Hand-over after the visit to a supplier of robot tooling. It sells to machine builders, who put its products on the arms of their own handling cells.

Their customers handle goods and tools shaped for people, and two-finger grippers keep failing on them. They want a five-finger dexterous robot hand, right-handed, with twenty driven joints, four to a digit. First-year volume is 150.

What it must do:
- Carry 2.5 kg on the five fingertips, shared evenly, for up to 10 s in every 30 s.
- Hold 20 kg in a full grasp for a few seconds.
- Close through at least 80° at every bending joint of the fingers, and spread index, middle and ring by 20° each way. The thumb must turn from beside the palm to face it.
- Turn an unloaded joint through 90° in 0.3 s.
- Know its pose at switch-on, without a homing run.
- Feel contact at the index, middle and ring fingertips.

What it must fit:
- Arm face to ISO 9409-1-50-4-M6: 50 mm bolt circle, 31.5 mm centring recess, 6 mm dowel.
- At most 330 mm from that face to the longest straight fingertip. The base, cable plugs apart, stays within an 85 mm circle, so the arm can fold.
- At most 2 kg, because it comes off the arm's payload.
- 24 V DC, 240 W at most, and Ethernet on an ordinary RJ45 plug. The cell's safety relay cuts the supply.
- Dry indoor halls, 10 to 35 °C, some cardboard dust.

Fingertips wear. A fitter should change one in ten minutes with the hand on the arm.

They resell, so price matters: about €14,000 to them, which means we must build it for €7,000.

Our shop is a usual precision-machinery one: turning, milling, gear cutting, grinding, sheet work, welding and assembly. Regular suppliers do castings, forgings, extrusions, stampings, plastic, rubber and metal-powder mouldings, printed parts, springs, heat treatment, coatings and circuit boards.

**Design reasoning**

I start with the loads. On the fingertips, 2.5 kg is 0.5 kg each, or 4.9 N. In the full grasp, 20 kg is 196 N. I give the little finger 31 N of that and the other three 55 N each. With the object seated within 35 mm of the knuckles, a knuckle sees 55 N × 35 mm = 1.9 N m. So every joint needs a 2 N m peak, for seconds.

Mass comes next. If palm, base and boards take about 0.7 kg of the 2 kg, twenty joints may weigh 65 g each, links included.

**Where twenty motors go**

The familiar layout puts the motors behind the wrist and pulls the joints with tendons. On a pulley of 8 mm radius, which is all that a slim finger allows, 2 N m is a 250 N pull. The outer joints' tendons would also cross every joint before them, and a broken one means rethreading the finger. I put a motor in each joint instead and let the motor's housing be the finger's bone. Twenty joints then become one servo module made 3,000 times a year, which also serves the cost aim. Each can be tested on the bench before it goes into a finger.

The module is 19.2 mm across, 22 mm along its axis and 34.6 mm long. One end is round about the axis, and a two-piece fork embraces it. The axis lies 25 mm from the base and 13.8 mm from the fork's outer face, so one finger joint follows the next at 38.8 mm.

A 14 mm brushless motor fits between the walls and gives 7.6 mN m/A. Strain-wave gearing would be compact, but at an assumed €250 a set, twenty sets take €5,000 of the €7,000. Five spur stages cost far less: 33/9 × 43/10 × 37/10 × 28/14 × 38/11 = 403. At an estimated 66% efficiency, 2 N m needs 2/(403 × 0.66) = 7.5 mN m, or 0.99 A. Without the last stage the ratio is 117 and the current about 3.4 A. Through 14 ohm, 24 V drives only 1.7 A, so that joint would fall short. With five stages the peak makes 0.99² × 14 = 14 W of heat. At 30,200 rpm the output turns at 75 rpm, or 450°/s.

The last mesh carries 2 N m / 7.6 mm = 263 N, so all the gears we make are case-hardened 16MnCr5. Gears 1 to 3 are single pieces with teeth of module 0.2 to 0.3. On gears 2 and 3 the pinion stands against the larger wheel, where a hob has no run-out. At 3,000 of each a year, metal injection moulding pays. Gear 4 carries more, so I split it into a hobbed pinion and a hobbed wheel, pressed together.

**Keeping the fork straight**

A 55 N pull, 35 mm beyond the knuckle, acts 61.5 mm above the finger's root joint and tilts it with 3.4 N m. The little finger's 31 N acts 104 mm above its root, which is 3.2 N m. I design for 3.5 N m. One bearing in a 22 mm module won't take that, so the fork has three supports: a 7 mm bronze bush in the gear cover, a 9 × 14 × 3 ball bearing inside the gearbox, and a 5 mm bronze bush on a stub of the case. I estimate 540 N on the first, and 540/(7 × 2.4) = 32 MPa suits slow greased bronze. The third bears 230/(5 × 1.05) = 44 MPa; its wear is to be tested.

The drive cheek sits on a 6 mm hexagon with 0.04 mm of play, taken up by retaining compound and a set screw. Both cheeks are 7075. Case and cover are 6061, milled with 0.8 mm general walls. Die-cast halves would still need their seats, stub and threads machined. The gear frame is bronze because hardened gears run against its faces.

A magnet on the output shaft faces an angle chip on the joint's board. It reads the joint itself and not the motor, so no homing run is needed.

**Wires past twenty axes**

A bus needs only four wires per joint: 24 V, ground and a data pair. They cross the axis in a 2 mm slot in the idler cheek, so their length hardly changes as the joint turns. A moulded guide keeps them off the case's edges, and a loop under the board takes up the rest. Each lead plugs into the next module's base, except at the crossed joints of thumb and little finger, where two leads are plugged together.

The touch leads of the three sensing tips are separate. They cross the last joint inside, then run down the back of the finger, held on every link so that each loop serves one joint.

**Palm, thumb and tips**

Index, middle and ring stand at 24.5 mm pitch. Their knuckle modules lie flat on an L-shaped bracket, 26.5 mm above the spread axis and 17.7 mm forward. Upright in line, the same module would need 13.8 + 3.4 + 25 = 42.2 mm, and every tip load would act on a longer lever. Thumb and little finger have crossed joints 31 mm apart, two forks back to back on a 3.4 mm stainless plate.

A bridge carries the three fingers and is screwed to a milled palm frame. At 150 a year, palm and brackets are milled from solid and the white covers are printed, so neither needs tooling. Silicone pads and rubber skins are moulded. In the sensing tips a conductive skin bends across a 0.3 mm gap toward electrodes.

Power and controller boards are stacked in a round base 74 mm high. The arm flange is bolted on first. The hand then slips over it one way only and takes six radial screws.

Motors, ball bearings, small bushes, needle rollers, dowels and magnets are bought.

Assembly runs from the inside out: gearbox under its cover, board, case, cheeks, bench test. Then modules are joined into digits, digits screwed to the palm, and the palm to the base. A sensing tip comes off with two screws and a plug, a plain tip with two screws.

**What holds and what doesn't**

- Fingertip load: the worst case is sideways on a straight finger, 129 mm from its root axis: 4.9 N × 0.129 m = 0.63 N m, plus about 0.12 for the finger's weight. Over 10 s in 30, with the finger's weight held throughout, that heats like a steady 0.44 N m. This is just over the joint's 0.4 N m rating, though under the 0.6 N m that the motor should bear without end. To be tested: the rating must then be raised, or the motor enlarged. Squeezing is harder than carrying: a stretched thumb presses with 2/0.106 = 19 N at most, and the four fingers against it with no more together. Shared evenly, goods held by friction alone need a coefficient of 4 × 4.9/19 = 1.03. At that torque, 10 s in every 30 heat like a steady 1.2 N m, about twice what the motor should bear, so 2.5 kg can't be held that way again and again. For such goods the need is missed: the controller limits repeated squeezes to 0.9 N m, which carries about 1.1 kg at the same friction. The motor should bear 0.6 × √3 = 1.04 N m, but the teeth only 2 × (1,500/2,200)² = 0.93 N m, if they are to stay under 1,500 MPa for a long life. To be tested. Is 1.1 kg enough for the buyer, or must the joint get a larger motor and stronger gears? They would have to bear 1.2 N m without end and 2 N m at under 1,500 MPa, in a module that still suits a finger and the 2 kg. The model doesn't have them.
- Full grasp: 20 kg takes 1.9 of the joints' 2 N m for seconds, if the object sits within 35 mm of the knuckles. That leaves under 0.1 N m for the finger's weight and an uneven share: both must be worked out, then tested. At the joints' 0.4 N m rating, a lasting grip holds about 4 kg. Tooth pressure at the peak is an estimated 2,200 MPa against a 2,400 limit at standstill, but over the 1,500 for long life: how many such grasps the teeth survive must be calculated. The pull also tips the finger bridge with 165 N × 86 mm = 14 N m, on screws only 2.6 to 8.4 mm below its top contact. Their preload and threads need a calculation before release, and I want that joint on a test rig.
- Movement: bending joints reach 90° or more, the three fingers spread at least 24° each way, and the thumb turns 180°. Met, but other joints must first make way for some of these ranges, and the stops are in software.
- Speed: 90/450 = 0.2 s at the motor's no-load speed, which leaves 0.1 s for drag, run-up and braking. To be tested.
- Pose at switch-on: met, once the zero positions are stored.
- Touch at three tips: provided; sensitivity to be tested. The outside leads can snag; they need a guard, which isn't in the model yet.
- Arm face: four M6 holes on 50 mm, 31.48 mm spigot, 6 mm dowel hole. Met.
- Height: 144.5 + 26.5 + 2 × 38.8 + 13.8 + 29 = 291 mm of 330. Met.
- Base: 77 mm of 85, twice the reach of the network socket frame's corners. Met.
- Mass: 1.76 kg specified. My sum of estimated piece weights is nearer 1.84 kg. That is only 8% under 2 kg, on estimates, so it isn't shown until a complete hand, cables included, is weighed.
- Supply: 24 V and RJ45 met. Twenty joints stalled at peak would draw 20 × 14 = 280 W, so the controller limits how many stall together. It refuses further torque before the whole hand, boards included and windings counted as hot, would reach 240 W, without easing joints that already hold a load. That limit is firmware, which the model doesn't show, so 240 W is open until a stalled hand proves it. At 100 °C a winding takes about 14 × 1.3 = 18 W at the peak, so ten joints can hold it together for 180 W, and the full grasp needs it only at three knuckles. Four hot joints in one digit would draw 4 × 18/24 = 3 A, too much for its 2.5 A fuse and plugs. The controller therefore also keeps each digit to 2.2 A, and the two joints behind a cross plate to 1.1 A. A knuckle at its peak takes 18/24 = 0.75 A.
- Dust: joints fit closely and the gearbox is closed, but there are no seals. To be tested, as are motor heat at 35 °C and stiff grease at 10 °C.
- Tip change in ten minutes: to be tested.
- Cost: not costed, so €7,000 is open until every piece has a price. The repeated module, spur gears, moulded small gears and untooled palm parts serve it.

There is no brake. When the relay cuts the supply, the load drops. Doing without a brake keeps the joint small, but 20 kg can fall on someone, so it stays open: can every user guard the cell, or must the buyer have brakes? The instructions therefore demand a cell whose guards keep people out of reach of a falling or flung load, and an empty hand whenever someone works inside. No hand is released without them.

design.py (build123d, millimetres) builds the pieces and their assembly, and ends with product, the parts list, where each made piece names the folder of its shop programs. Its other words: bodies: what moves as one, the first standing still; joins: how the copies of a body hold; joints: a tree, each at 0 in the pose drawn; couples: gears, screws, belts and cables; order: each copy with the way it comes from, and how far; show: about six seconds of the product at work; stands: false if it is held, hung or bolted down; mounted: what a wall, door or bench holds; part_of: the larger machine; yearly: how many are made in a year; spec: the ratings, loads, sizes and flows of such a product; drives: what moves each axis; tools: tool points with their payload; harnesses: wires and cables with their ends, holds and runs, cut to length. Part 1 of 3:

FILE: design.py
"""Five-finger right hand with twenty joints. One geared servo module drives every joint and is itself the link."""
from collections import defaultdict
from math import acos, atan2, copysign, cos, degrees, dist, pi, radians, sin, tan

from build123d import *


def polar(radius, angle, centre=(0, 0)):
    return centre[0] + radius * cos(radians(angle)), centre[1] + radius * sin(radians(angle))


def heading(a, b):
    return degrees(atan2(b[1] - a[1], b[0] - a[0]))


# ---- Axes. x points to the thumb, -y out of the palm; heights count from the mounting face.
LINK, CROSSED_LINK = 38.8, 31
KNUCKLE_UP, KNUCKLE_FORWARD = 26.5, 17.7
THUMB_FORWARD, LITTLE_OUT, LITTLE_UP = 42, 28, 38
FINGER_PITCH, MIDDLE_X, FINGER_Y = 24.5, 2.5, 7
ROOT = {"thumb": (19.5, 16, 86), "index": (MIDDLE_X + FINGER_PITCH, FINGER_Y, 141), "middle": (MIDDLE_X, FINGER_Y, 144.5),
        "ring": (MIDDLE_X - FINGER_PITCH, FINGER_Y, 138.5), "little": (-19.5, -10, 95)}
FINGERS = ("index", "middle", "ring")
BEND = (-90, 90)
RANGE = {"thumb": ((-22, 51), (-180, 0), BEND, BEND), "index": ((-35, 24), (0, 115), BEND, BEND),
         "middle": ((-35, 35), (0, 112), BEND, BEND), "ring": ((-24, 35), (0, 109), BEND, BEND),
         "little": ((0, 60), (-24, 35), BEND, BEND)}
POSE = {"thumb": (12, 0, 39, 40), "index": (-7.7, 7, 23, 7), "middle": (-0.7, 13, 18, 42), "ring": (7.5, 5, 58, 30), "little": (2, 13.2, 44, 59)}
STRAIGHT_THUMB, LITTLE_SPREAD = {("thumb", 4): 0, ("thumb", 3): 0}, {("little", 2): 35}
MAKE_WAY = {"index 1": {**LITTLE_SPREAD, ("ring", 1): 33, ("middle", 1): 30}, "middle 1": {**LITTLE_SPREAD, ("ring", 1): 35, ("index", 1): -35},
            "ring 1": {**LITTLE_SPREAD, ("index", 1): -35, ("middle", 1): -31}, "thumb 1": {**STRAIGHT_THUMB, ("thumb", 2): -45},
            "thumb 2": {**STRAIGHT_THUMB, ("thumb", 1): 0}, "thumb 3": {("thumb", 4): 0, ("thumb", 1): 0},
            "thumb 4": {("thumb", 3): 0}}  # where the controller puts the other joints before one runs through its whole range

# ---- Servo module. Z is the output axis, the round end points to +Y, the base lies at -REACH.
HALF, REACH, SIDE = 9.6, 25, 11
NECK_LOW, SEAM, NECK_HIGH = -6.6, 2.5, 6.3
IDLER_STEP, DRIVE_STEP = -4.3, -7.2
IDLER_SHOULDER, DRIVE_SHOULDER = [(HALF, -9.8, 8), (7.1, IDLER_STEP, 2.5)], [(HALF, DRIVE_STEP, 3.6)]
EDGE, BEVEL, BEVEL_LENGTH = 0.5, 1.5, 6
BOLT, GRIP = 7.9, 2.4
PILOT_D, PILOT_H, PILOT_Z = 4, 0.8, -1
COVER_SCREWS = [(side * 8.1, -4.8) for side in (1, -1)]  # clear of the output wheel
COVER_SCREW_Z, NECK_STEP = 4.5, 0.25
WALL, LEDGE, FIT, LEAD_IN, SMALL_LEAD_IN = 0.8, 0.5, 0.03, 0.3, 0.2
WINDOW_W, WINDOW_LOW, WINDOW_HIGH = 10.4, -8.8, -5.4  # for a four-way Pico-Lock 1.5 plug
OUTLET_D, OUTLET_H, OUTLET_RUN, OUTLET_Y = 6.6, 3, 3, -6.9  # cable outlet
THROAT_W, THROAT_H, THROAT_Y, HORN_R, GUIDE_BACK, GUIDE_PLAY = 5, 2.1, -5.8, 2, -7.5, 0.1  # the guide that lines it
FRAME_LOW, FRAME_DECK, FRAME_TOP = -3.7, -0.8, 3
FRAME_STEP = [(-HALF, -6.9), (-4.2, -6.9), (-1.8, -7.9), (-1.8, -12.2, 2.1), (HALF, -12.2)]  # round the last mesh
GEARBOX_SCREWS, GEARBOX_SCREW_Z = [(-6.7, -9.5), (6.6, -21.9)], 0.6
GEARBOX_DOWELS, GEARBOX_DOWEL_Z, GEARBOX_DOWEL_L = [(-3.7, -8.75), (7, -18.5)], 1, 4
BOARD_Z, BOARD_T = -5.6, 0.8
BOARD_SCREWS = [(6, -13.6), (-0.3, -8.3)]
SOCKET_Y, PIGTAIL_AT = -19.5, (-5.8, -8.9)
PIGTAIL_HOLES = [polar(1.05, 45 + 90 * k, PIGTAIL_AT) for k in range(4)]
# The fork stands on two greased bronze bushes and, between them in the closed gearbox, a ball bearing. The hardest pinch tilts a root joint
# with 3.5 N m; with the last mesh at its peak, the drive bush then takes 540 N (32 MPa), the ball bearing 340 N and the idler bush 230 N (44 MPa).
BEARING, INNER_RING_D = (9, 14, 3), 10.4  # 679, open, 465 N static
BOND = 0.02  # play of a bonded seat, which leaves a thin ring its bore
BEARING_SEAT, BEARING_LIP, BEARING_Z, SLIP = BEARING[1] + BOND, 13.4, FRAME_DECK - BEARING[2], 0.008
LIP_R, LIP_T, LIP_END = 7.5, 0.3, -3  # the bearing's shoulder, open over the board's bridges
DRIVE_BUSH, DRIVE_BUSH_Z, DRIVE_BUSH_LIP = (7, 9, 2.5), 3.3, 7.2  # bore, seat, length
IDLER_BUSH, IDLER_BUSH_Z = (5, 6, 1.3), -8  # bore, seat, length
HARD_COAT, STUB_LEAD_IN = 0.025, 0.1  # the stub runs hard-anodised, which adds this to its diameter
STUB_R, STUB_END = (IDLER_BUSH[0] - FIT - HARD_COAT) / 2, IDLER_BUSH_Z + 0.1
MOTOR_AT, MOTOR_D, MOTOR_LOW, MOTOR_FACE, NOSE_D = (-2, -17.4), 14, -4.7, 1.9, 2.5
MOTOR_PINS = [(MOTOR_AT[0] + k * 1.6, -12.2) for k in (-1, 0, 1)]
HALL_PINS = [(MOTOR_AT[0] + k * 1.27, -13.8) for k in range(-2, 3)]
MAGNET_D, MAGNET_H, MAGNET_SEAT, SHAFT_END = 3, 1.5, 0.9, -2.8  # the magnet stands proud, or the steel would short its field
MAGNET_Z = SHAFT_END + MAGNET_SEAT - MAGNET_H
HEX, HEX_TOP, HEX_PLAY = 6, 9.7, 0.04  # the drive cheek slides on cold, with retaining compound
SET_SCREW, SET_SCREW_Z = (2.5, 6), 8.6  # size, length; its 800 N clamp the hexagon on the far flat, which lifts at 2.1 N m
GEAR_ROOF, NECK_ROOF, WHEEL_ROOF, REAM_ROOM, PIN_SLIP = 8.8, 5.8, 3.2, 0.55, 0.01
JOURNAL_D, BUSH_D, BUSH_H, BUSH_EDGE = 1.5, 3, 1.2, 0.05  # gears 1 and 2 turn in bushes
GEAR_PIN_D, GEAR_PINS = 2, {3: (2, 7.8), 4: (-3.2, 11.8)}  # gears 3 and 4 are hollow and turn on fixed pins: foot, length
NEEDLE_D = GEAR_PIN_D - PIN_SLIP  # the pins are DIN 5402 needle rollers of the sort -8/-10
GEAR_BORE = {3: 2.02, 4: 2.03}  # pressing wheel 4 on takes 0.009, so both have 0.03 of play

# ---- Five greased spur stages, 403:1, all case-hardened: module, pinion teeth, wheel teeth, the wheel's two faces
# At 66% efficiency, the bushes included, 0.4 N m takes 1.5 mN m (0.2 A, 0.55 W) of the motor, and 2 N m takes 7.5 mN m (0.99 A, 14 W, for seconds).
# Flank pressure is then 980 and 2200 MPa at most, against 1500 MPa for life and 2400 MPa at standstill.
STAGES = {1: (0.2, 9, 33, 3.4, 4.6), 2: (0.2, 10, 43, 7.85, 8.65), 3: (0.25, 10, 37, 5.85, 7.6), 4: (0.3, 14, 28, 3.2, 5.6), 5: (0.4, 11, 38, -0.6, 3)}
TIP_ROOM = 0.09  # between a wheel and its pocket
SHIFT, TIP_CUT = 0.4, 0.15  # in modules; the pinions' tips are shortened to leave a land of 0.4 modules
BACKLASH, LIGHT_PRESS, RUNNING_PLAY, END_PLAY, WHEEL_LEAD_IN = 0.015, 0.02, 0.02, 0.1, 0.1
WHEEL_BORE, WHEEL_PRESS, PINION_OVER = 3.5, 0.018, 0.25  # wheel 4 slips at 2 N m and carries 0.6
HUB_D = {1: 2.4, 2: 2, 3: 2.7, 4: WHEEL_BORE + WHEEL_PRESS}
THRUST_COLLAR_D = 2.7  # the end of arbor 4, which the teeth of wheel 3 pass
CENTRES = {k: s[0] * (s[1] + s[2]) / 2 for k, s in STAGES.items()}
AXLE = {0: MOTOR_AT, 4: polar(CENTRES[5], -69.5), 5: (0, 0)}
AXLE[3] = polar(CENTRES[4], -108, AXLE[4])
AXLE[2] = polar(CENTRES[3], 179, AXLE[3])
SPAN = dist(AXLE[0], AXLE[2])
AXLE[1] = polar(CENTRES[1], heading(AXLE[0], AXLE[2]) + degrees(acos((CENTRES[1] ** 2 + SPAN ** 2 - CENTRES[2] ** 2) / (2 * CENTRES[1] * SPAN))), AXLE[0])

# ---- Fork, in the module's frame with the joint straight.
FORK = LINK - REACH
PLATE_Y, LAP_Y, LAP_Z, FORK_BEVEL = 9.9, 12, -4.6, 1
DRIVE_R, DRIVE_Z, IDLER_R, IDLER_Z = 6.9, 6.5, 3.7, -6.8
NOTCH_D, FORK_GRIP = 3.4, 1.5
SLOT_LOW, SLOT_HIGH, SLOT_Y, TUNNEL_Y, TUNNEL_W = -10.3, -8.3, 8.8, 10.8, 5.8  # cable way; at 90 degrees the cable bends on about 9 mm
SLEEVE_BORE, SLEEVE_D, SLEEVE_L = {"Cable sleeve": 1.8, "Lead sleeve": 1.4}, 2.6, TUNNEL_Y - SLOT_Y  # grip the 1.9 and 1.5 mm bundles where they start to bend
CROSS_T = CROSSED_LINK - 2 * FORK
PAIR_W, PAIR_T = 7.2, 3.8  # room for a mated pair of four-way PicoBlade plugs
CROSS_PAIR, CROSS_WAY = 3.85, [(2.6, -7.3), (6.6, -3.2), (7.4, -0.6)]  # the pair lies across the plate's diagonal; a lead's way to it
CROSS_WINDOW = [(9.4, 3.4, 2), (9.4, -2.8, 3), (2.6, -9.6, 3), (-1.6, -9.6, 1.5), (-1.6, -6.2, 1.5), (1.2, -6.2, 1.5), (5, -2.4, 2)]  # half of it
UPRIGHT_T, THUMB_PLATE_T, CHANNEL_W = 5.7, 3.7, 2.6
CRANK_T, CRANK_LOW, CRANK_SHELF, CRANK_BLEND = 4.2, -13, 7.5, 2.1
EDGE_COVER_LOW, EDGE_COVER_R, EDGE_COVER_TIP = -18.5, 36, 1.5

# ---- Tips. Y runs along the finger, -X is the gripping side.
ADAPTER_T, TIP_SCREW, TIP_SCREW_Y = 2.2, 4, 6.2
SKIN_ROWS = [(ADAPTER_T, 9.6, 10.6, 3.2), (8, 9.9, 10.7, 3), (13.5, 9.8, 10.5, 2.8), (18.5, 9.2, 9.9, 2.7), (22.7, 8.2, 8.9, 2.6),
             (26, 6.5, 7.3, 2.5), (28, 4.2, 5, 2.3), (29, 1.4, 1.8, 2)]  # y, half depth, half width, fullness
CORE_HALF, CORE_W, CORE_STEP, CORE_FACE, CORE_TOP = 7.3, 16.6, 10, -4.6, 24
SENSOR_W, SENSOR_L, SENSOR_T = 12, 14, 0.8
AIR_GAP, AIR_HALF, AIR_TOP = 0.3, 4.5, 22.5  # between skin and electrodes
LEAD_D, LEAD_Z = 1.5, -8.2
TIP_PAIR_X, TIP_PAIR_Y, TIP_PAIR_TOP = 4.4, 10, 17  # the tip's plugs stand in a shaft behind the tongue
GROMMET_AT, GROMMET_D, GROMMET_LIP = (HALF, -12.7, -8.6), 2.5, 0.6  # in the back of the last link
CLIP_T, CLIP_W, CLIP_CORNER, CLIP_R, CLIP_SLEEVE_L = 0.3, 4, 1, 1.25, 5  # the lead's P-clip; its sleeve stands out at both edges
CLIP_EYE, CLIP_SKEW = (3.5, CLIP_R + CLIP_T), {1: 25, 2: 15}  # askew on links 1 and 2, so that the knuckle's loop always folds the same way, over its own finger
LINK_CLIP_AT, CLIP_THREAD, CLIP_RUN_OUT = (HALF, -19, 7.5), 3, 1.5  # on the link between joints 2 and 3; run-out in pitches
CLIP_BOSS_D, CLIP_BOSS_H, CLIP_BOSS_AT = 4.4, 3, (1.5, 34.5)  # on the knuckle bracket; it lifts the lead over the back plate's edge
LEAD_PADS = [(1.1 * k - 1.65, 10.8) for k in range(4)]
TONGUE = (-3.5, 1.5, 6, 8.8)  # x from, x to, half width, top; off centre, so that the tip fits one way only
SPACER_T, CARRIER_TOP, CARRIER_SCREW_Y = 7, 11.7, 9.3
SPACER_TONGUE = (-4, 1, 6, 11.4)
NAIL_X, NAIL_ROOT_R = 1, 2
RIB_HALF, RIB_HOLES, RIB_HOLE_D = 7, [(-3.3, 13.8), (-0.6, 18.6)], 2  # the pad's silicone runs through them
WEDGE_ROWS = [(SPACER_T, -HALF, HALF, SIDE), (15, -9.4, 8.3, 10.5), (17, -9, 7.9, 10.4), (19, -8.3, 7.4, 10.2), (21, -7.2, 6.7, 10), (26, -4.1, 2.5, 9.5),
              (27.8, -2.8, 0.7, 8.9), (28.4, -1.9, -0.1, 8.3), (28.6, -1.2, -0.8, 7.5)]  # y, front, back, half width
TIP_FRAME = 11.5

# ---- Palm.
WRIST_Z, FRAME_FRONT, DECK_Z, BRIDGE_BACK, SEAT_WALL = 74, -17, 108.5, 20.5, 3.4
BRIDGE_FRONT = FINGER_Y - SIDE
GAPS = [MIDDLE_X - FINGER_PITCH / 2, MIDDLE_X + FINGER_PITCH / 2]
BRIDGE_PIN_Z, BRIDGE_PIN_DEPTH, BRIDGE_SCREW_Y = 111, 4.5, -9
BRIDGE_SCREWS = [(ROOT["ring"][0], 111), (MIDDLE_X - 3, 116.8), (MIDDLE_X + 3, 116.8), (ROOT["index"][0], 113.3)]  # as high as each seat allows
FRAME_SCREWS, FRAME_DOWELS = [(-17, -13), (-16, 14), (-2, -13), (-2, 0.5)], [(-22, 0), (-2, -6.2)]
WRIST_PIN_D, WRIST_PIN_DEPTH, BRIDGE_PIN_D, PIN_PLAY = 3, 6, 2.5, 0.02
PAD_SCREWS, PAD_SCREW_Y = [(x, z) for x in GAPS for z in (124, 144)] + [(-4, 103)], -13
PAD_FRONT, PAD_BACK, PAD_EDGE, PAD_PLATE_T = -23, -17.2, 2.5, 2.28
PAD_KEYS = [(-22, 115), (-22, 130), (-22, 144), (2.5, 144), (26, 144), (26, 126), (2.5, 130), (8, 116), (-8.5, 110), (-8.5, 94), (-8.5, 81)]
PAD_KEY_D, PAD_KEY_HEAD = 2, 3.6  # countersunk holes in the plate, which the silicone fills like rivets
PAD_CREASE = [(-36, 127), (-24, 125), (-11, 127.5), (-2, 123), (9.5, 110), (22, 117.5), (40, 130)]
BACK_PLATE_T, PALM_BOARD_Y, PCB_T = 2, 24, 1.6
PALM_BOARD_SCREWS, SUPPLY_PIN_Z = [(-12, 136), (15, 136)], 127
BACK_ROWS = [(WRIST_Z + 0.3, -32, 41), (88, -37.5, 43.6), (104, -38.7, 44.2), (122, -37.2, 44), (143, -33.8, 42.4)]  # z, left, right
BACK_RIM, BACK_Y, BACK_R, COVER_WALL, BACK_WALL = 5, 35.1, 9, 1.8, 2.4
BACK_SCREWS = [(-28.5, 137.5), (34, 137.5), (34, 113)]
BACK_FOOT_SCREW, BACK_SCREW_GRIP = (-25, 79), 3.1
EDGE_SCREWS = [(-LITTLE_OUT + k * 4.3, 9.2) for k in (-1, 1)]
LEAD_X, TIE_Z = {"index": 25, "middle": 3, "ring": -20}, 149  # each tactile lead is tied over its socket, near the spread axis
TIE_SIDE, TIE_TOP = 4.8, TIE_Z + 3  # the back plate's shoulders round the outer ties

# ---- Base.
BASE_R, WRIST_R, WRIST_EDGE, BASE_SEAM, RELIEF_R = 36, 34.5, 2.5, 46.5, 21
SHELL_BORE_R, COLLAR_BORE_R, COLLAR_LOW, COLLAR_ROOF = 30.5, 26, 39, 61
FLANGE_R, FLANGE_T, FLOOR_Z = 31, 7.5, 11
ARM_PCD, ARM_PILOT_D, ARM_PILOT_H, ARM_DOWEL_D = 50, 31.5, 4, 6  # ISO 9409-1-50-4-M6
COLLAR_SCREWS, SCREW_SEAT_R = [(45 + 90 * k, 42.5) for k in range(4)], 31.9
FLANGE_SCREWS, FLANGE_SEAT_R = [(22.5 + 45 * k, 4.3) for k in (0, 1, 2, 3, 5, 6)], 32.8
FLANGE_TAPER, CLOCK_PIN = (0.4, 1.5), (-25, 0, 2.5)  # the lead-in for the shell, and the foot of the pin that lets it on one way only
TRUNK_AT, TRUNK_SLOT = (-14, 22.5), (14, 7)
SOCKET_WAY, SOCKET_Z, SOCKET_FRAME, SOCKET_OPENING, SOCKET_IN, SOCKET_OUT = 192, 21.3, (20, 19.5), (16.8, 14.4), 32, 37.5  # round an RJ45 jack
INLET_WAY, INLET_Z, INLET = 90, 23.3, (14, 17)  # pluggable 5.08 terminal
BASE_BOARD_R, SPACER_H, STANDOFF_H, STUD = 29, 2, 16, 6
JACK_PEG_R, JACK_TAB_W, JACK_SLIDE = 25.1, 16.4, 6.9  # the controller is lowered, then slid out until its jack's face is 1.5 inside the frame
POSTS = [polar(19.8, 4), polar(24, 155), polar(24, 270)]
LINK_SOCKET, TRUNK_SUPPLY, TRUNK_BUS = (7, -15), (-11.8, 16.5), (-13, 9.5)
CONTROL_Z = FLOOR_Z + SPACER_H
POWER_Z = CONTROL_Z + PCB_T + STANDOFF_H

PITCH = {1.6: 0.35, 2: 0.4, 2.5: 0.45, 3: 0.5}
CLEAR = {1.6: 1.8, 2: 2.2, 2.5: 2.7, 3: 3.4}
HEAD = {1.6: (3, 1.5), 2: (3.8, 1.5), 2.5: (4.5, 2), 3: (5.5, 2.5)}  # ISO 4762: diameter, key
SET_SCREW_KEY = 1.3
X, Y, Z = Vector(1, 0, 0), Vector(0, 1, 0), Vector(0, 0, 1)
CUT = Mode.SUBTRACT
ON_END = (Align.CENTER, Align.CENTER, Align.MIN)
CORNERS = [(a * BOLT, b * BOLT) for b in (1, -1) for a in (1, -1)]


# ---- Features, added to the part that is being built.
def frame(origin, y, z):
    return Plane(origin=origin, x_dir=Vector(y).cross(Vector(z)), z_dir=z).location


def at(place, *point):
    return (place * Pos(*point)).position


def way(place, direction):
    return at(place, *direction) - place.position


def facing(point, direction):
    return Plane(origin=point, z_dir=direction).location


def prism(sketch, axis, start, end, mode=Mode.ADD):
    """Extrudes a sketch drawn in (y, z), (x, z) or (x, y) along X, Y or Z."""
    plane, direction = {"X": (Plane.YZ, X), "Y": (Plane.XZ, Y), "Z": (Plane.XY, Z)}[axis]
    extrude(Pos(direction * start) * plane.location * sketch, amount=end - start, dir=direction, mode=mode)


def rectangle(u0, u1, v0, v1, radius=0, bevel=0):
    with BuildSketch() as s:
        with Locations(((u0 + u1) / 2, (v0 + v1) / 2)):
            Rectangle(u1 - u0, v1 - v0)
        if radius:
            fillet(s.vertices(), radius)
        if bevel:
            chamfer(s.vertices(), bevel)
    return s.sketch


def outline(*corners):
    """A polygon; a third number rounds that corner."""
    with BuildSketch() as s:
        with BuildLine():
            Polyline(*[c[:2] for c in corners], close=True)
        make_face()
        for c in corners:
            if len(c) == 3:
                fillet(s.vertices().sort_by_distance((*c[:2], 0))[0], c[2])
    return s.sketch


def symmetric(*side):
    return outline(*side, *[(-c[0], *c[1:]) for c in side[::-1]])


def track(width, *points):
    with BuildSketch() as s:
        for a, b in zip(points, points[1:]):
            with Locations(((a[0] + b[0]) / 2, (a[1] + b[1]) / 2)):
                SlotCenterToCenter(dist(a, b), width, rotation=heading(a, b))
    return s.sketch


def block(x0, x1, y0, y1, z0, z1, mode=Mode.ADD):
    prism(rectangle(x0, x1, y0, y1), "Z", z0, z1, mode)


def boss(point, direction, d, length, mode=Mode.ADD):
    with Locations(facing(point, direction)):
        Cylinder(d / 2, length, align=ON_END, mode=mode)


def bore(point, direction, d, depth, lead_in=0):
    boss(point, direction, d, depth, CUT)
    if lead_in:
        with Locations(facing(point, direction)):
            Cone(d / 2 + lead_in, d / 2 - lead_in, 2 * lead_in, align=ON_END, mode=CUT)


def reamed(point, direction, d, depth, lead_in=0):
    """A blind seat, drilled a little deeper for the reamer."""
    bore(point, direction, d, depth, lead_in)
    bore(point, direction, d - 0.2, depth + REAM_ROOM)


def tapped(point, direction, size, depth, run_out=3):
    """A blind thread, its core drilled run_out pitches deeper."""
    core, drilled = size - PITCH[size], depth + run_out * PITCH[size]
    bore(point, direction, size, depth)
    bore(point, direction, core, drilled)
    with Locations(facing(Vector(point) + Vector(direction) * drilled, direction)):
        Cone(core / 2, 0, core / 2 * tan(radians(20)), align=ON_END, mode=CUT)


def turned(*corners, mode=Mode.ADD):
    revolve(Plane.XZ * outline(*corners), Axis.Z, mode=mode)


def pilot(point, direction):
    with Locations(facing(point, direction)):
        Cylinder((PILOT_D - 2 * FIT) / 2, PILOT_H, align=ON_END)


def fork_seat(place, depth):
    """Where a fork is screwed on: four threads and the pilot."""
    pilot(at(place, 0, FORK, PILOT_Z), way(place, -Y))
    for x, z in CORNERS:
        bore(at(place, x, FORK, z), way(place, Y), 1.6, depth)


def module_seat(place, reach):
    """Where a module's base is screwed on: four counterbores and the pilot's recess."""
    reamed(at(place, 0, -REACH, PILOT_Z), way(place, -Y), PILOT_D, PILOT_H + 0.2, LEAD_IN)
    for x, z in CORNERS:
        bore(at(place, x, -REACH, z), way(place, -Y), CLEAR[1.6], GRIP)
        bore(at(place, x, -REACH - GRIP, z), way(place, -Y), NOTCH_D - 0.2, reach)


def teeth(module, count, shift):
    """Involute teeth of 20 degrees, the first on +X."""
    pitch_r, alpha = module * count / 2, radians(20)
    base, root, tip = pitch_r * cos(alpha), pitch_r + module * (shift - 1.25), tip_r(module, count, shift)
    involute = lambda a: tan(a) - a
    half = lambda r: degrees((module * (pi / 2 + 2 * shift * tan(alpha)) - BACKLASH) / (2 * pitch_r) + involute(alpha) - involute(acos(min(base / r, 1))))
    radii = (root, (max(root, base) + tip) / 2, tip)
    with BuildSketch() as s:
        with BuildLine():
            for k in range(count):
                a = 360 * k / count
                rise, fall = ([polar(r, a + side * half(r)) for r in radii] for side in (-1, 1))
                ThreePointArc(*rise)
                Line(rise[2], fall[2])
                ThreePointArc(*fall[::-1])
                Line(fall[0], polar(root, a + 360 / count - half(root)))
        make_face()
    return s.sketch


def pinion_of(stage):
    module, count, _ = STAGES[stage][:3]
    return module, count, SHIFT


def wheel_of(stage):
    module, _, count = STAGES[stage][:3]
    return module, count, -SHIFT


def tip_r(module, count, shift):
    return module * (count / 2 + 1 + shift - (TIP_CUT if shift > 0 else 0))


def pocket_d(gear):
    return 2 * (tip_r(*gear) + TIP_ROOM)


# ---- Servo module.
def room(inset):
    """The inside of the case in plan, waisted round the two cover screws."""
    r, waist, (_, y) = HALF - WALL - inset, 6.65 - inset, COVER_SCREWS[0]
    side = [(r, 0), (r, y + 2.75 + inset / 2), (waist, y + 0.6 + inset / 2), (waist, y - 0.9 - inset / 2), (r, y - 3.05 - inset / 2), (r, -REACH + WALL + inset)]
    with BuildSketch() as s:
        with BuildLine():
            Polyline(*side, *[(-u, v) for u, v in side[::-1]])
            ThreePointArc((-r, 0), (0, r), (r, 0))
        make_face()
        fillet([v for v in s.vertices() if v.Y < -0.1], 1.7 if inset < LEDGE else 1.3)
    return s.sketch


def housing_half(neck, face, shoulder):
    """The outside of case or cover: round-ended neck, raised pad, bevelled edges."""
    up = copysign(1, face)
    with BuildPart() as slab:
        with BuildSketch(Plane.XY.offset(SEAM)):
            Circle(HALF)
            Rectangle(2 * HALF, REACH, align=(Align.CENTER, Align.MAX))
        extrude(amount=neck - SEAM)
        prism(symmetric((HALF, -REACH), *shoulder), "Z", *sorted((neck, face)))
        chamfer([e for e in slab.edges() if abs(e.center().Z - face) < 0.01 and e.center().Y > -REACH + 0.1], EDGE)
        revolve(Plane.XZ * outline((HALF - EDGE, neck), (HALF + EDGE, neck), (HALF + EDGE, neck - up * 2 * EDGE)), Axis.Z, 180, mode=CUT)
        for side in (-1, 1):
            x, size = side * (HALF + EDGE), BEVEL + EDGE
            prism(outline((x - size, face), (x + size, face), (x, face - up * size)), "Y", -REACH, -REACH + BEVEL_LENGTH, CUT)
            with Locations(Plane((x, -REACH + BEVEL_LENGTH, face), x_dir=(side, 0, 0), z_dir=(0, 0, -up))):
                Cone(size, 0, size, align=ON_END, mode=CUT)
    return slab.part


def outlet(play=0):
    return track(OUTLET_D - play, (-OUTLET_RUN / 2, OUTLET_Y), (OUTLET_RUN / 2, OUTLET_Y))


def make_case():
    inner, floor = HALF - WALL - LEDGE, -SIDE + WALL
    back, front = -REACH + WALL + LEDGE, IDLER_STEP - 1
    with BuildPart() as p:
        add(housing_half(NECK_LOW, -SIDE, IDLER_SHOULDER))
        prism(room(0), "Z", FRAME_LOW - 0.2, SEAM, CUT)
        prism(room(LEDGE), "Z", NECK_LOW + WALL, FRAME_LOW, CUT)
        bore((*MOTOR_AT, SEAM), -Z, MOTOR_D + 0.1, SEAM - NECK_LOW - WALL)  # thermal paste fills the gap to the motor's fixed can
        prism(symmetric((6.2, back, 1.6), (6.2, -19.6), (inner, -19.6, 1.6), (inner, -9.3, 1.6), (6.1, front, 1.6)), "Z", floor, FRAME_LOW, CUT)  # plug room
        prism(outlet(), "Z", floor, floor + OUTLET_H, CUT)
        prism(rectangle(-WINDOW_W / 2, WINDOW_W / 2, WINDOW_LOW, WINDOW_HIGH, 0.85), "Y", -REACH, back + 0.5, CUT)
        turned((0, NECK_LOW), (STUB_R, NECK_LOW), (STUB_R, STUB_END + STUB_LEAD_IN), (STUB_R - STUB_LEAD_IN, STUB_END), (0, STUB_END))
        pilot((0, -REACH, PILOT_Z), -Y)
        for x, y in COVER_SCREWS:
            tapped((x, y, SEAM), -Z, 1.6, 3.6)
        for x in (-BOLT, BOLT):
            tapped((x, -REACH, -BOLT), Y, 1.6, 3.2)
    return p.part


def make_tip_case():
    """The last case of a tactile finger, which lets the tip's lead out."""
    with BuildPart() as p:
        add(make_case())
        bore(GROMMET_AT, -X, GROMMET_D, WALL + LEDGE)
    return p.part


def make_cable_guide():
    """Lines the case's outlet: the cable slides between two round horns, which keep it off the metal's edges."""
    floor = WALL - SIDE
    with BuildPart() as p:
        with BuildSketch(Plane.XY.offset(floor + THROAT_H)) as roof:
            add(outlet(GUIDE_PLAY))
            add(rectangle(-HALF, HALF, GUIDE_BACK, IDLER_STEP), mode=Mode.INTERSECT)
        extrude(amount=OUTLET_H - GUIDE_PLAY - THROAT_H)
        with BuildSketch(Plane.XY.offset(floor)):
            with Locations(*[(side * (THROAT_W / 2 + HORN_R), THROAT_Y) for side in (-1, 1)]):
                Circle(HORN_R)
            add(roof.sketch_local, mode=Mode.INTERSECT)
        extrude(amount=THROAT_H)
    return p.part


def make_grommet():
    r, waist, wall = LEAD_D / 2, GROMMET_D / 2, WALL + LEDGE
    with BuildPart() as p:
        turned((r, GROMMET_LIP), (waist + 0.3, GROMMET_LIP), (waist + 0.3, 0), (waist, 0), (waist, -wall), (waist + 0.3, -wall),
               (waist - 0.1, -wall - GROMMET_LIP), (r, -wall - GROMMET_LIP))
    return p.part


def make_lead_clip():
    """A P-clip. Its screw draws the two legs together, and the eye squeezes the sleeve onto the lead, which runs along Y."""
    (x, z), tail = CLIP_EYE, -CLIP_W / 2
    with BuildPart() as p:
        with BuildSketch(Plane.XZ):
            with Locations(CLIP_EYE):
                Circle(z)
                Circle(CLIP_R, mode=CUT)
                Rectangle(z, z, align=Align.MAX, mode=CUT)
            add(rectangle(tail, x, 0, CLIP_T))
            add(outline((tail, CLIP_T), (x - CLIP_R, CLIP_T, 2 * CLIP_T), (x - CLIP_R, z), (x - z, z), (x - z, 2 * CLIP_T, CLIP_T), (tail, 2 * CLIP_T)))
        extrude(amount=CLIP_W / 2, both=True)
        fillet(p.edges().filter_by(Axis.Z).group_by(Axis.X)[0], CLIP_CORNER)
        bore((0, 0, 0), Z, CLEAR[1.6], 2 * CLIP_T)
    return p.part


def cover_seats():
    """Mouth, diameter and depth of the seats for the upper bushes and the gear pins."""
    pins = [((*AXLE[k], roof), GEAR_PIN_D, sum(GEAR_PINS[k]) + 0.1 - roof) for k, roof in ((3, GEAR_ROOF), (4, NECK_ROOF))]
    return [((*AXLE[k], GEAR_ROOF), BUSH_D, BUSH_H) for k in (1, 2)] + pins


def make_gear_cover():
    with BuildPart() as p:
        add(housing_half(NECK_HIGH, SIDE, DRIVE_SHOULDER))
        rim = HALF - NECK_STEP  # the step round the neck runs out in the screws' notches
        step = [(SIDE, COVER_SCREW_Z), (SIDE, NECK_HIGH), (rim - EDGE, NECK_HIGH), (rim, NECK_HIGH - EDGE), (rim, COVER_SCREW_Z)]
        revolve(Plane.XZ * outline(*step), Axis.Z, 180, mode=CUT)
        for x, y in COVER_SCREWS:
            prism(outline(*[(copysign(r, x), z) for r, z in step]), "Y", y, 0, CUT)
        prism(room(0), "Z", SEAM, FRAME_TOP, CUT)  # register for the gear frame
        for axle, roof in ((5, WHEEL_ROOF), (4, NECK_ROOF), (3, GEAR_ROOF), (2, GEAR_ROOF), (1, NECK_ROOF)):
            bore((*AXLE[axle], SEAM), Z, pocket_d(wheel_of(axle)), roof - SEAM)
        prism(track(BUSH_D + 0.6, AXLE[1], AXLE[2]), "Z", SEAM, GEAR_ROOF, CUT)
        bore((*MOTOR_AT, SEAM), Z, 5, NECK_ROOF - SEAM)
        bore((0, 0, WHEEL_ROOF), Z, DRIVE_BUSH[1], DRIVE_BUSH_Z + DRIVE_BUSH[2] - WHEEL_ROOF, SMALL_LEAD_IN)
        bore((0, 0, WHEEL_ROOF), Z, DRIVE_BUSH_LIP, SIDE)
        for mouth, d, depth in cover_seats():
            reamed(mouth, Z, d, depth, SMALL_LEAD_IN)
        for x, y in GEARBOX_DOWELS:
            reamed((x, y, FRAME_TOP), Z, GEAR_PIN_D + PIN_SLIP, GEARBOX_DOWEL_Z + GEARBOX_DOWEL_L + 0.2 - FRAME_TOP, SMALL_LEAD_IN)
        for x, y in GEARBOX_SCREWS:
            tapped((x, y, FRAME_TOP), Z, 1.6, 3.2)
        for x, y in COVER_SCREWS:
            bore((x, y, SEAM), Z, CLEAR[1.6], SIDE)
            prism(track(NOTCH_D - 0.2, (x, y), (2 * x, y)), "Z", COVER_SCREW_Z, NECK_HIGH, CUT)
        for x in (-BOLT, BOLT):
            tapped((x, -REACH, BOLT), Y, 1.6, 3.2)
    return p.part


def make_clip_cover():
    """The third cover of a tactile finger, which carries a clip for the tip's lead."""
    with BuildPart() as p:
        add(make_gear_cover())
        tapped(LINK_CLIP_AT, -X, 1.6, CLIP_THREAD, CLIP_RUN_OUT)
    return p.part


def make_gear_frame():
    """Dowelled and screwed under the cover, it closes the gearbox and carries motor, ball bearing, gear pins and board."""
    with BuildPart() as p:
        prism(room(FIT), "Z", FRAME_LOW, FRAME_TOP)
        prism(outline(*FRAME_STEP, (HALF, HALF), (-HALF, HALF)), "Z", FRAME_DECK, FRAME_TOP, CUT)
        bore((*MOTOR_AT, MOTOR_FACE), -Z, MOTOR_D + 0.1, SIDE)
        block(-HALF, 2.2, -REACH, -13.2, FRAME_LOW, MOTOR_FACE, CUT)
        for axle, d in ((0, NOSE_D), (1, BUSH_D), (2, BUSH_D), (3, GEAR_PIN_D)):  # pressed down to an anvil in the motor's seat
            bore((*AXLE[axle], FRAME_TOP), -Z, d, SIDE, SMALL_LEAD_IN)
        bore((*AXLE[4], FRAME_DECK), -Z, GEAR_PIN_D, FRAME_DECK - GEAR_PINS[4][0], SMALL_LEAD_IN)
        bore((*AXLE[4], FRAME_DECK), -Z, GEAR_PIN_D - 0.2, SIDE)
        for x, y in GEARBOX_DOWELS:
            reamed((x, y, FRAME_TOP), -Z, GEAR_PIN_D, FRAME_TOP - GEARBOX_DOWEL_Z, SMALL_LEAD_IN)
        for x, y in GEARBOX_SCREWS:
            bore((x, y, FRAME_TOP), -Z, CLEAR[1.6], SIDE)
            bore((x, y, GEARBOX_SCREW_Z), -Z, NOTCH_D - 0.2, SIDE)
        for x, y in BOARD_SCREWS:
            boss((x, y, FRAME_LOW), -Z, 3, FRAME_LOW - BOARD_Z - BOARD_T)
            bore((x, y, FRAME_TOP), -Z, 1.6, SIDE)
        with BuildSketch(Plane.XY.offset(FRAME_LOW)):
            Circle(LIP_R)
            add(rectangle(-HALF, HALF, LIP_END, HALF), mode=Mode.INTERSECT)
        extrude(amount=BEARING_Z - LIP_T - FRAME_LOW)
        bore((0, 0, FRAME_DECK), -Z, BEARING_SEAT, BEARING[2], SMALL_LEAD_IN)
        bore((0, 0, FRAME_DECK), -Z, BEARING_LIP, SIDE)
    return p.part


def gear_lands(k):
    """Gear k is wheel k on the pinion of the next stage: (radius, from, to) of its pinion, its hubs and its journals."""
    (low, high), (mesh_low, _), pinion = STAGES[k][3:], STAGES[k + 1][3:], pinion_of(k + 1)
    floor = {3: FRAME_TOP, 4: FRAME_DECK}.get(k, MOTOR_FACE + BUSH_H) + END_PLAY
    roof = (NECK_ROOF if k == 4 else GEAR_ROOF) - END_PLAY
    tip, hub, journal, start = tip_r(*pinion), HUB_D[k] / 2, (JOURNAL_D - RUNNING_PLAY) / 2, mesh_low - PINION_OVER
    if k == 4:
        return (tip, floor, low), [(hub, low, high), (THRUST_COLLAR_D / 2, high, roof)], []
    if k in GEAR_PINS:
        return (tip, floor, low), [(hub, low, roof)], []
    journals = [(journal, MOTOR_FACE + 2 * END_PLAY, floor), (journal, roof, GEAR_ROOF + BUSH_H)]
    if k == 1:
        return (tip, start, roof), [(hub, floor, low), (tip + END_PLAY, high, start)], journals
    return (tip, start, low), [(hub, floor, start), (hub, high, roof)], journals


def make_arbor(k, stock=0):
    """stock: what is left on journals or bore for finishing."""
    pinion, hubs, journals = gear_lands(k)
    with BuildPart() as p:
        prism(teeth(*pinion_of(k + 1)), "Z", *pinion[1:])
        for r, low, high in hubs + [(r + stock, low, high) for r, low, high in journals]:
            boss((0, 0, low), Z, 2 * r, high - low)
        if journals:
            ends = p.edges().filter_by(GeomType.CIRCLE).sort_by(Axis.Z)
            chamfer([ends[0], ends[-1]], WHEEL_LEAD_IN + stock)
        else:
            bore((0, 0, pinion[1]), Z, GEAR_BORE[k] - 2 * stock, SIDE)
    return p.part


def make_gear(k, stock=0):
    """Wheel and pinion in one piece."""
    with BuildPart() as p:
        add(make_arbor(k, stock))
        prism(teeth(*wheel_of(k)), "Z", *STAGES[k][3:])
        if k in GEAR_PINS:
            bore((0, 0, 0), Z, GEAR_BORE[k] - 2 * stock, SIDE)
    return p.part


def make_wheel(k):
    low, high = STAGES[k][3:]
    with BuildPart() as p:
        prism(teeth(*wheel_of(k)), "Z", low, high)
        bore((0, 0, low), Z, WHEEL_BORE, high - low, WHEEL_LEAD_IN)
    return p.part


def output_profile():
    """The ball bearing is bonded on a slip fit, which leaves it its clearance; the journal runs in the cover's bush."""
    seat, journal, collar, thrust = (BEARING[0] - SLIP) / 2, (DRIVE_BUSH[0] - FIT) / 2, BEARING[0] / 2 + 0.4, DRIVE_BUSH[1] / 2 - 0.2
    (low, high), tip, top = STAGES[5][3:], tip_r(*wheel_of(5)), DRIVE_BUSH_Z - END_PLAY
    return [(seat - 0.2, SHAFT_END), (seat, SHAFT_END + 0.2), (seat, FRAME_DECK), (collar, FRAME_DECK), (collar, low), (tip, low), (tip, high),
            (thrust, high), (thrust, top), (journal, top), (journal, HEX_TOP - 0.6), (journal - 0.6, HEX_TOP)]


def make_output_gear():
    rim = output_profile()
    with BuildPart() as p:
        turned((0, rim[0][1]), *rim[:4], *rim[8:], (0, HEX_TOP))
        prism(teeth(*wheel_of(5)), "Z", *STAGES[5][3:])
        with BuildSketch(Plane.XY.offset(DRIVE_Z)):
            Circle(BEARING[0])
            RegularPolygon((HEX - HEX_PLAY) / 2, 6, major_radius=False, mode=CUT)
        extrude(amount=SIDE, mode=CUT)
        bore((0, 0, SHAFT_END), Z, MAGNET_D + 0.1, MAGNET_SEAT)
    return p.part


def make_joint_board():
    with BuildPart() as p:
        prism(room(LEDGE + 0.2), "Z", 0, BOARD_T)
        for d, points in ((CLEAR[1.6], BOARD_SCREWS), (0.7, MOTOR_PINS + PIGTAIL_HOLES), (0.6, HALL_PINS)):
            for x, y in points:
                bore((x, y, 0), Z, d, BOARD_T)
    return p.part


def make_motor_stator():
    """The closed can with the slotted stator in it, and both end caps. The rotor turns inside; only its shaft comes out."""
    with BuildPart() as p:
        boss((*MOTOR_AT, MOTOR_LOW), Z, MOTOR_D, MOTOR_FACE - MOTOR_LOW)
        boss((*MOTOR_AT, MOTOR_FACE), Z, NOSE_D - PIN_SLIP, FRAME_TOP - MOTOR_FACE)
        bore((*MOTOR_AT, MOTOR_LOW + 1), Z, 1 + FIT, 2 * SIDE)
        for d, pins in ((0.5, MOTOR_PINS), (0.4, HALL_PINS)):
            for x, y in pins:
                boss((x, y, MOTOR_LOW), -Z, d, 1.6)
    return p.part


def make_motor_rotor():
    with BuildPart() as p:
        boss((0, 0, MOTOR_LOW + 1 + END_PLAY), Z, 1, FRAME_TOP - MOTOR_LOW)
        prism(teeth(*pinion_of(1)), "Z", STAGES[1][3] - 0.2, STAGES[1][4] + 0.2)
    return p.part


def make_ring(bore_d, outside_d, height):
    with BuildPart() as p:
        Cylinder(outside_d / 2, height, align=ON_END)
        Hole(bore_d / 2)
    return p.part


def make_bush(bore_d, outside_d, height):
    with BuildPart() as p:
        add(make_ring(bore_d, outside_d, height))
        chamfer(p.edges().filter_by(GeomType.CIRCLE), BUSH_EDGE)
    return p.part


def make_joint_bush(size):
    """Bonded."""
    bore_d, seat, length = size
    return make_bush(bore_d, seat - BOND, length)


def make_inner_ring(size):
    return make_ring(size[0], INNER_RING_D, size[2])


def make_outer_ring(size):
    return make_ring(INNER_RING_D + END_PLAY, size[1], size[2])


def make_pin(d, length):
    with BuildPart() as p:
        Cylinder(d / 2, length, align=ON_END)
        chamfer(p.edges().filter_by(GeomType.CIRCLE), d / 15)
    return p.part


def make_screw(size, length):
    d, key = HEAD[size]
    with BuildPart() as p:
        turned((0, -length), (size / 2, -length), (size / 2, 0), (d / 2, 0), (d / 2, 0.9 * size), (d / 2 - 0.07 * size, size), (0, size))
        with BuildSketch(Plane.XY.offset(size)):
            RegularPolygon(key / 2, 6, major_radius=False)
        extrude(amount=-0.55 * size, mode=CUT)
    return p.part


def make_set_screw(size, length):
    with BuildPart() as p:  # ISO 4026
        boss((0, 0, -length), Z, size, length)
        chamfer(p.edges().sort_by(Axis.Z)[0], LEAD_IN)
        with BuildSketch():
            RegularPolygon(SET_SCREW_KEY / 2, 6, major_radius=False)
        extrude(amount=-1.2 * SET_SCREW_KEY, mode=CUT)
    return p.part


# ---- Fork and brackets.
def fork_screw_notches(z):
    for x in (-BOLT, BOLT):
        prism(track(NOTCH_D, (x, z), (2 * x, z)), "Y", -HALF, FORK - FORK_GRIP, CUT)
        bore((x, FORK, z), -Y, CLEAR[1.6], FORK_GRIP)
    prism(rectangle(-HALF, HALF, -SIDE, SIDE, bevel=FORK_BEVEL), "Y", -HALF, FORK, Mode.INTERSECT)


def make_drive_cheek():
    with BuildPart() as p:
        with BuildSketch(Plane.XY.offset(DRIVE_Z)) as s:
            Circle(DRIVE_R)
            add(symmetric((1, 3.9), (HALF, PLATE_Y), (HALF, FORK)))
            fillet([v for v in s.vertices() if 1 < v.Y < DRIVE_R], 1.7)
        extrude(amount=SIDE - DRIVE_Z)
        chamfer([e for e in p.edges().group_by(Axis.Z)[-1] if e.center().Y < FORK - 0.1], EDGE)
        block(-HALF, HALF, PLATE_Y, FORK, SEAM + FIT, DRIVE_Z)
        block(-HALF, HALF, PLATE_Y, LAP_Y, LAP_Z + FIT, DRIVE_Z)
        fork_screw_notches(BOLT)
        bore((0, 0, DRIVE_Z), Z, HEX, SIDE - WALL - DRIVE_Z, LEAD_IN)
        with BuildSketch(Plane.XY.offset(DRIVE_Z)):
            RegularPolygon(HEX / 2, 6, major_radius=False)
        extrude(amount=HEX_TOP - DRIVE_Z, mode=CUT)
        bore((0, FORK, SET_SCREW_Z), -Y, CLEAR[SET_SCREW[0]], FORK - PLATE_Y)  # the next link covers the set screw
        bore((0, FORK, SET_SCREW_Z), -Y, SET_SCREW[0], FORK)
    return p.part


def make_idler_cheek():
    """The joint's cable crosses the axis in the slot of this cheek, and so hardly changes its length."""
    with BuildPart() as p:
        with BuildSketch(Plane.XY.offset(-SIDE)):
            Circle(IDLER_R)
            add(symmetric((IDLER_R, 0), (IDLER_R, 7.2, 2.5), (HALF, PLATE_Y), (HALF, FORK)))
        extrude(amount=SIDE + IDLER_Z)
        chamfer([e for e in p.edges().group_by(Axis.Z)[0] if e.center().Y < FORK - 0.1], LEAD_IN)
        block(-HALF, HALF, PLATE_Y, FORK, IDLER_Z, LAP_Z)
        block(-HALF, HALF, LAP_Y, FORK, IDLER_Z, SEAM)
        fork_screw_notches(-BOLT)
        block(-HALF, HALF, -HALF, SLOT_Y, SLOT_LOW, SLOT_HIGH, CUT)
        prism(rectangle(-TUNNEL_W / 2, TUNNEL_W / 2, SLOT_LOW, WINDOW_HIGH, 0.85), "Y", TUNNEL_Y, FORK, CUT)
        bore((0, FORK, CABLE_Z), -Y, SLEEVE_D, FORK - SLOT_Y)
        bore((0, 0, IDLER_Z), -Z, IDLER_BUSH[1], IDLER_Z - IDLER_BUSH_Z, SMALL_LEAD_IN)
        bore((0, FORK, PILOT_Z), -Y, PILOT_D, FORK - LAP_Y, LEAD_IN)
    return p.part


KNUCKLE = frame((0, KNUCKLE_UP, KNUCKLE_FORWARD), Z, X)
KNUCKLE_CLIP_AT = (*CLIP_BOSS_AT, KNUCKLE_FORWARD - REACH - UPRIGHT_T - CLIP_BOSS_H)
OPPOSITION = frame((0, 0, THUMB_FORWARD), Z, -X)
CROSSED = {"thumb": frame((0, CROSSED_LINK, 0), -Y, X), "little": frame((0, CROSSED_LINK, 0), -Y, -X)}
CRANK_FORK = frame((0, 0, 0), -X, -Z)
CRANK_MODULE = frame((-LITTLE_OUT, 0, LITTLE_UP), Z, Y)
PLUG_Z = (WINDOW_LOW + WINDOW_HIGH) / 2
CABLE_Z = (SLOT_LOW + SLOT_HIGH) / 2

def open_counterbores(place, reach):
    """Opens the four counterbores of a module seat to the sides, where the bracket is no wider than the module."""
    for x, z in CORNERS:
        extrude(place * Pos(0, -REACH - GRIP, 0) * Plane.XZ.location * track(NOTCH_D - 0.2, (x, z), (1.1 * x, z)), amount=reach, dir=way(place, -Y), mode=CUT)


def make_knuckle_bracket():
    base, under, top = KNUCKLE_FORWARD - REACH, KNUCKLE_UP - HALF - 0.1, KNUCKLE_UP + HALF + 0.8
    with BuildPart() as p:
        prism(rectangle(-SIDE, SIDE, base - UPRIGHT_T, SIDE, bevel=FORK_BEVEL), "Y", FORK, top)
        block(-SIDE, SIDE, under, top, base, REACH, CUT)
        pilot((0, FORK, PILOT_Z), -Y)
        for x in (-BOLT, BOLT):
            bore((x, FORK, BOLT), Y, 1.6, under - FORK)
            tapped((x, FORK, -BOLT), Y, 1.6, 3.2)
        module_seat(KNUCKLE, UPRIGHT_T)
        floor = base - UPRIGHT_T + 1  # cable way
        prism(track(4.2, (0, under + 2.2), (-1, 21), (PLUG_Z, KNUCKLE_UP - 1)), "Z", floor, base, CUT)
        prism(track(4.4, (PLUG_Z, KNUCKLE_UP - 1.5), (PLUG_Z, KNUCKLE_UP + 1.5)), "Z", floor, base, CUT)
        bore((0, FORK, floor + 2.1), Y, 4, 5)
        boss(KNUCKLE_CLIP_AT, Z, CLIP_BOSS_D, CLIP_BOSS_H)
        tapped(KNUCKLE_CLIP_AT, Z, 1.6, CLIP_THREAD)
    return p.part


def make_thumb_bracket():
    base, outer = THUMB_FORWARD - REACH, FORK + THUMB_PLATE_T
    with BuildPart() as p:
        prism(rectangle(-SIDE, SIDE, -HALF - 0.8, outer, bevel=FORK_BEVEL), "Z", -SIDE, base)
        block(-SIDE, SIDE, -REACH, FORK, -SIDE, base - UPRIGHT_T, CUT)
        fork_seat(Location(), THUMB_PLATE_T)
        module_seat(OPPOSITION, UPRIGHT_T - GRIP)
        prism(track(5.8, (0, -7.3), (5.2, -3.5), (5.2, 1), (3.4, 8.3)), "Y", FORK, outer - 0.9, CUT)  # cable way
        prism(track(CHANNEL_W + 0.6, (4.4, FORK + 1.2), (4.4, 6), (-PLUG_Z, 1)), "Z", base - UPRIGHT_T - 4, base, CUT)
        prism(track(4.4, (-PLUG_Z, -1.5), (-PLUG_Z, 1.5)), "Z", base - UPRIGHT_T, base, CUT)
    return p.part


def cross_sides(digit, points):
    """Points in the cross plate's (x, z): on the side of joint 2, and mirrored in its diagonal for joint 3."""
    side = way(CROSSED[digit], Z).X
    return {2: [(side * u, v, *r) for u, v, *r in points], 3: [(side * v, u, *r) for u, v, *r in points]}


def make_cross_plate(digit):
    """Joins two forks back to back, their axes crossed. The screws of both share its four threads, and their leads are plugged together in its window."""
    window = cross_sides(digit, CROSS_WINDOW)
    with BuildPart() as p:
        prism(rectangle(-SIDE + 0.5, SIDE - 0.5, -SIDE + 0.5, SIDE - 0.5, bevel=BEVEL), "Y", FORK, FORK + CROSS_T)
        chamfer(p.edges().filter_by(Plane.XZ), LEAD_IN)
        fork_seat(Location(), CROSS_T)
        pilot(at(CROSSED[digit], 0, FORK, PILOT_Z), Y)
        prism(outline(*window[2], *window[3][::-1]), "Y", FORK, FORK + CROSS_T, CUT)
    return p.part


def make_little_crank():
    top, outer, end = LITTLE_UP - REACH, -FORK - CRANK_T, -LITTLE_OUT - HALF - 0.8
    with BuildPart() as p:
        prism(outline((-FORK, CRANK_LOW), (-FORK, top - 1), (-FORK - 2.6, top + 3), (outer - 0.2, top + 3), (outer - 0.2, top), (end, top),
                      (end, top - CRANK_SHELF), (outer, top - CRANK_SHELF, CRANK_BLEND), (outer, CRANK_LOW)), "Y", -SIDE, SIDE)
        pilot(at(CRANK_FORK, 0, FORK, PILOT_Z), X)
        for y in (-BOLT, BOLT):
            bore((-FORK, y, -BOLT), -X, 1.6, CRANK_T)
            tapped((-FORK, y, BOLT), -X, 1.6, 3.6)
        module_seat(CRANK_MODULE, CRANK_SHELF)
        prism(track(3.6, (outer - 2.2, 0), (outer - 4, 0), (-LITTLE_OUT, PLUG_Z)), "Z", top - CRANK_SHELF + 1, top, CUT)  # cable way
        prism(track(4.4, (-LITTLE_OUT - 1.5, PLUG_Z), (-LITTLE_OUT + 1.5, PLUG_Z)), "Z", top - CRANK_SHELF + 1, top, CUT)
        bore((-FORK, 0, 8.6), -X, 3.5, 6.5)
        for x, z in EDGE_SCREWS:
            tapped((x, SIDE, z), -Y, 2, 4)
    return p.part


def make_edge_cover():
    top, inner, end = LITTLE_UP - REACH - CRANK_SHELF - 0.2, -FORK - CRANK_T - 0.2, -LITTLE_OUT - HALF - 1.6
    with BuildPart() as p:
        with BuildSketch(Plane.XZ.offset(SIDE)) as side:
            with BuildLine():
                Polyline((end, top), (inner, top), (inner, EDGE_COVER_LOW))
                RadiusArc((inner, EDGE_COVER_LOW), (end, top), EDGE_COVER_R)
            make_face()
        extrude(amount=2 * SIDE + 3.6, dir=Y)
        fillet(p.edges().filter_by(GeomType.CIRCLE), 2.5)
        with BuildSketch(Plane.XZ.offset(SIDE)) as blended:
            add(side.sketch_local)
            for z, radius in ((top, CRANK_BLEND - 0.2), (EDGE_COVER_LOW, EDGE_COVER_TIP)):
                fillet(blended.vertices().sort_by_distance((inner, z, 0))[0], radius)
        extrude(amount=2 * SIDE + 3.6, dir=Y, mode=Mode.INTERSECT)
        prism(outline((end + 3.2, top + 1), (inner - 2, top + 1), (inner - 2, -14.5), (end + 9.5, -7)), "Y", -SIDE + 2, SIDE, CUT)
        prism(outline((end + 2.6, top - 2), (inner, top - 2), (inner, 28, 4), (end, 28, 3), (end - 2.4, 19, 15)), "Y", SIDE, SIDE + 3.6)
        for x, z in EDGE_SCREWS:
            bore((x, SIDE, z), Y, 2.4, 4)
            bore((x, SIDE + 1.6, z), Y, 4.3, 4)
    return p.part


# ---- Tips.
TIP_FORK = Pos(0, -FORK, 0)
TIP_MODULE = Rot(0, 0, 180) * Pos(0, REACH, 0)
SENSOR = frame((CORE_FACE - SENSOR_T, CORE_TOP - SENSOR_L, 0), Y, X)


def tongue(size, start, play=0, mode=Mode.ADD):
    x0, x1, half, top = size
    prism(rectangle(x0 - play, x1 + play, -half - play, half + play, 1.3), "Y", start, top + 2 * play, mode)


def make_tip_adapter():
    with BuildPart() as p:
        prism(rectangle(-HALF, HALF, -SIDE, SIDE, bevel=FORK_BEVEL), "Y", 0, ADAPTER_T)
        fork_seat(TIP_FORK, ADAPTER_T)
        tongue(TONGUE, ADAPTER_T)
        prism(rectangle(-PAIR_W / 2, PAIR_W / 2, LEAD_Z - PAIR_T / 2, LEAD_Z + PAIR_T / 2, 1.25), "Y", 0, ADAPTER_T, CUT)  # passes the lead's plug
        for z in (-TIP_SCREW, TIP_SCREW):
            bore((TONGUE[0], TIP_SCREW_Y, z), X, 2, HALF)
    return p.part


def sensor_outline():
    return outline((-SENSOR_W / 2, 0), (SENSOR_W / 2, 0), (SENSOR_W / 2, SENSOR_L, 4.5), (-SENSOR_W / 2, SENSOR_L, 4.5))


def core_form(front):
    with BuildPart() as p:
        prism(rectangle(-CORE_HALF, CORE_HALF, -CORE_W / 2, CORE_W / 2, 3.5), "Y", ADAPTER_T, CORE_STEP)
        prism(outline((CORE_STEP, -SENSOR_W / 2), (CORE_TOP, -SENSOR_W / 2, 4.5), (CORE_TOP, SENSOR_W / 2, 4.5), (CORE_STEP, SENSOR_W / 2)), "X", front, SENSOR_T - CORE_FACE)
        prism(rectangle(0, CORE_HALF, -PAIR_W / 2 - 1, PAIR_W / 2 + 1, 1), "Y", CORE_STEP, TIP_PAIR_TOP + 1)
    return p.part


def make_tactile_core():
    with BuildPart() as p:
        add(core_form(CORE_FACE))
        tongue(TONGUE, ADAPTER_T, 0.1, CUT)
        prism(rectangle(CORE_STEP + 1.2, CORE_TOP - 1.2, -4.8, 4.8, 3.2), "X", CORE_FACE, TIP_PAIR_X, CUT)
        prism(rectangle(TIP_PAIR_X - PAIR_T / 2, TIP_PAIR_X + PAIR_T / 2, -PAIR_W / 2, PAIR_W / 2), "Y", ADAPTER_T, TIP_PAIR_TOP, CUT)
        block(-PAIR_W / 2, HALF, ADAPTER_T, TIP_SCREW_Y, -SIDE, -PAIR_W / 2, CUT)
        for z in (-TIP_SCREW, TIP_SCREW):
            bore((0, TIP_SCREW_Y, z), -X, 2.4, HALF)
    return p.part


def skin_form():
    with BuildPart() as p:
        for y, depth, width, fullness in SKIN_ROWS:
            with BuildSketch(Plane.XZ.offset(-y)):
                with BuildLine():
                    for side in (1, -1):
                        rays = [polar(side, 15 * k - 90) for k in range(13)]
                        points = [Vector(depth * u, width * v) / (abs(u) ** fullness + abs(v) ** fullness) ** (1 / fullness) for u, v in rays]
                        Spline(*points, tangents=((side, 0), (-side, 0)))
                make_face()
        loft()
    return p.part


def skin_hollow():
    front = CORE_FACE - SENSOR_T
    with BuildPart() as p:
        add(core_form(front))
        block(front - AIR_GAP, front, CORE_STEP, AIR_TOP, -AIR_HALF, AIR_HALF)
    return p.part


SKIN_HOLES = [((0, TIP_SCREW_Y, -TIP_SCREW), -X, 4.6), ((0, TIP_SCREW_Y, TIP_SCREW), -X, 4.6)]


def make_tactile_skin():
    """Carbon-filled and earthed at the board's end: a touch bends it toward the electrodes."""
    with BuildPart() as p:
        add(skin_form())
        add(skin_hollow(), mode=CUT)
        for point, direction, d in SKIN_HOLES:
            bore(point, direction, d, REACH)
    return p.part


def make_tip_spacer():
    with BuildPart() as p:
        prism(rectangle(-HALF, HALF, -SIDE, SIDE, bevel=BEVEL), "Y", 0, SPACER_T)
        module_seat(TIP_MODULE, SPACER_T)
        open_counterbores(TIP_MODULE, SPACER_T)
        tongue(SPACER_TONGUE, SPACER_T)
        for z in (-TIP_SCREW, TIP_SCREW):
            bore((SPACER_TONGUE[0], CARRIER_SCREW_Y, z), X, 1.6, HALF)
    return p.part


def wedge_form():
    with BuildPart() as p:
        for y, front, back, half in WEDGE_ROWS:
            with BuildSketch(Plane.XZ.offset(-y)):
                add(rectangle(front, back, -half, half, min(2.5, 0.4 * (back - front))))
        loft(ruled=True)
    return p.part


def pad_side():
    return outline((-SIDE, CARRIER_TOP), (NAIL_X, CARRIER_TOP, NAIL_ROOT_R), (NAIL_X, 2 * REACH), (-SIDE, 2 * REACH))


def pad_rib():
    with BuildSketch() as s:
        for front, top in ((-5.6, 16), (-2.4, 21)):
            add(rectangle(front, NAIL_X, CARRIER_TOP, top))
        with Locations(*RIB_HOLES):
            Circle(RIB_HOLE_D / 2, mode=CUT)
    return s.sketch


def make_tip_carrier():
    with BuildPart() as p:
        add(wedge_form())
        prism(pad_side(), "Z", -REACH, REACH, CUT)
        prism(pad_rib(), "Z", -RIB_HALF, RIB_HALF)
        tongue(SPACER_TONGUE, SPACER_T, FIT, CUT)
        for z in (-TIP_SCREW, TIP_SCREW):
            bore((-HALF, CARRIER_SCREW_Y, z), X, CLEAR[1.6], 7)
            bore((-HALF, CARRIER_SCREW_Y, z), X, NOTCH_D - 0.2, 1.8)
    return p.part


def pad_form():
    with BuildPart() as p:
        add(wedge_form())
        prism(pad_side(), "Z", -REACH, REACH, Mode.INTERSECT)
    return p.part
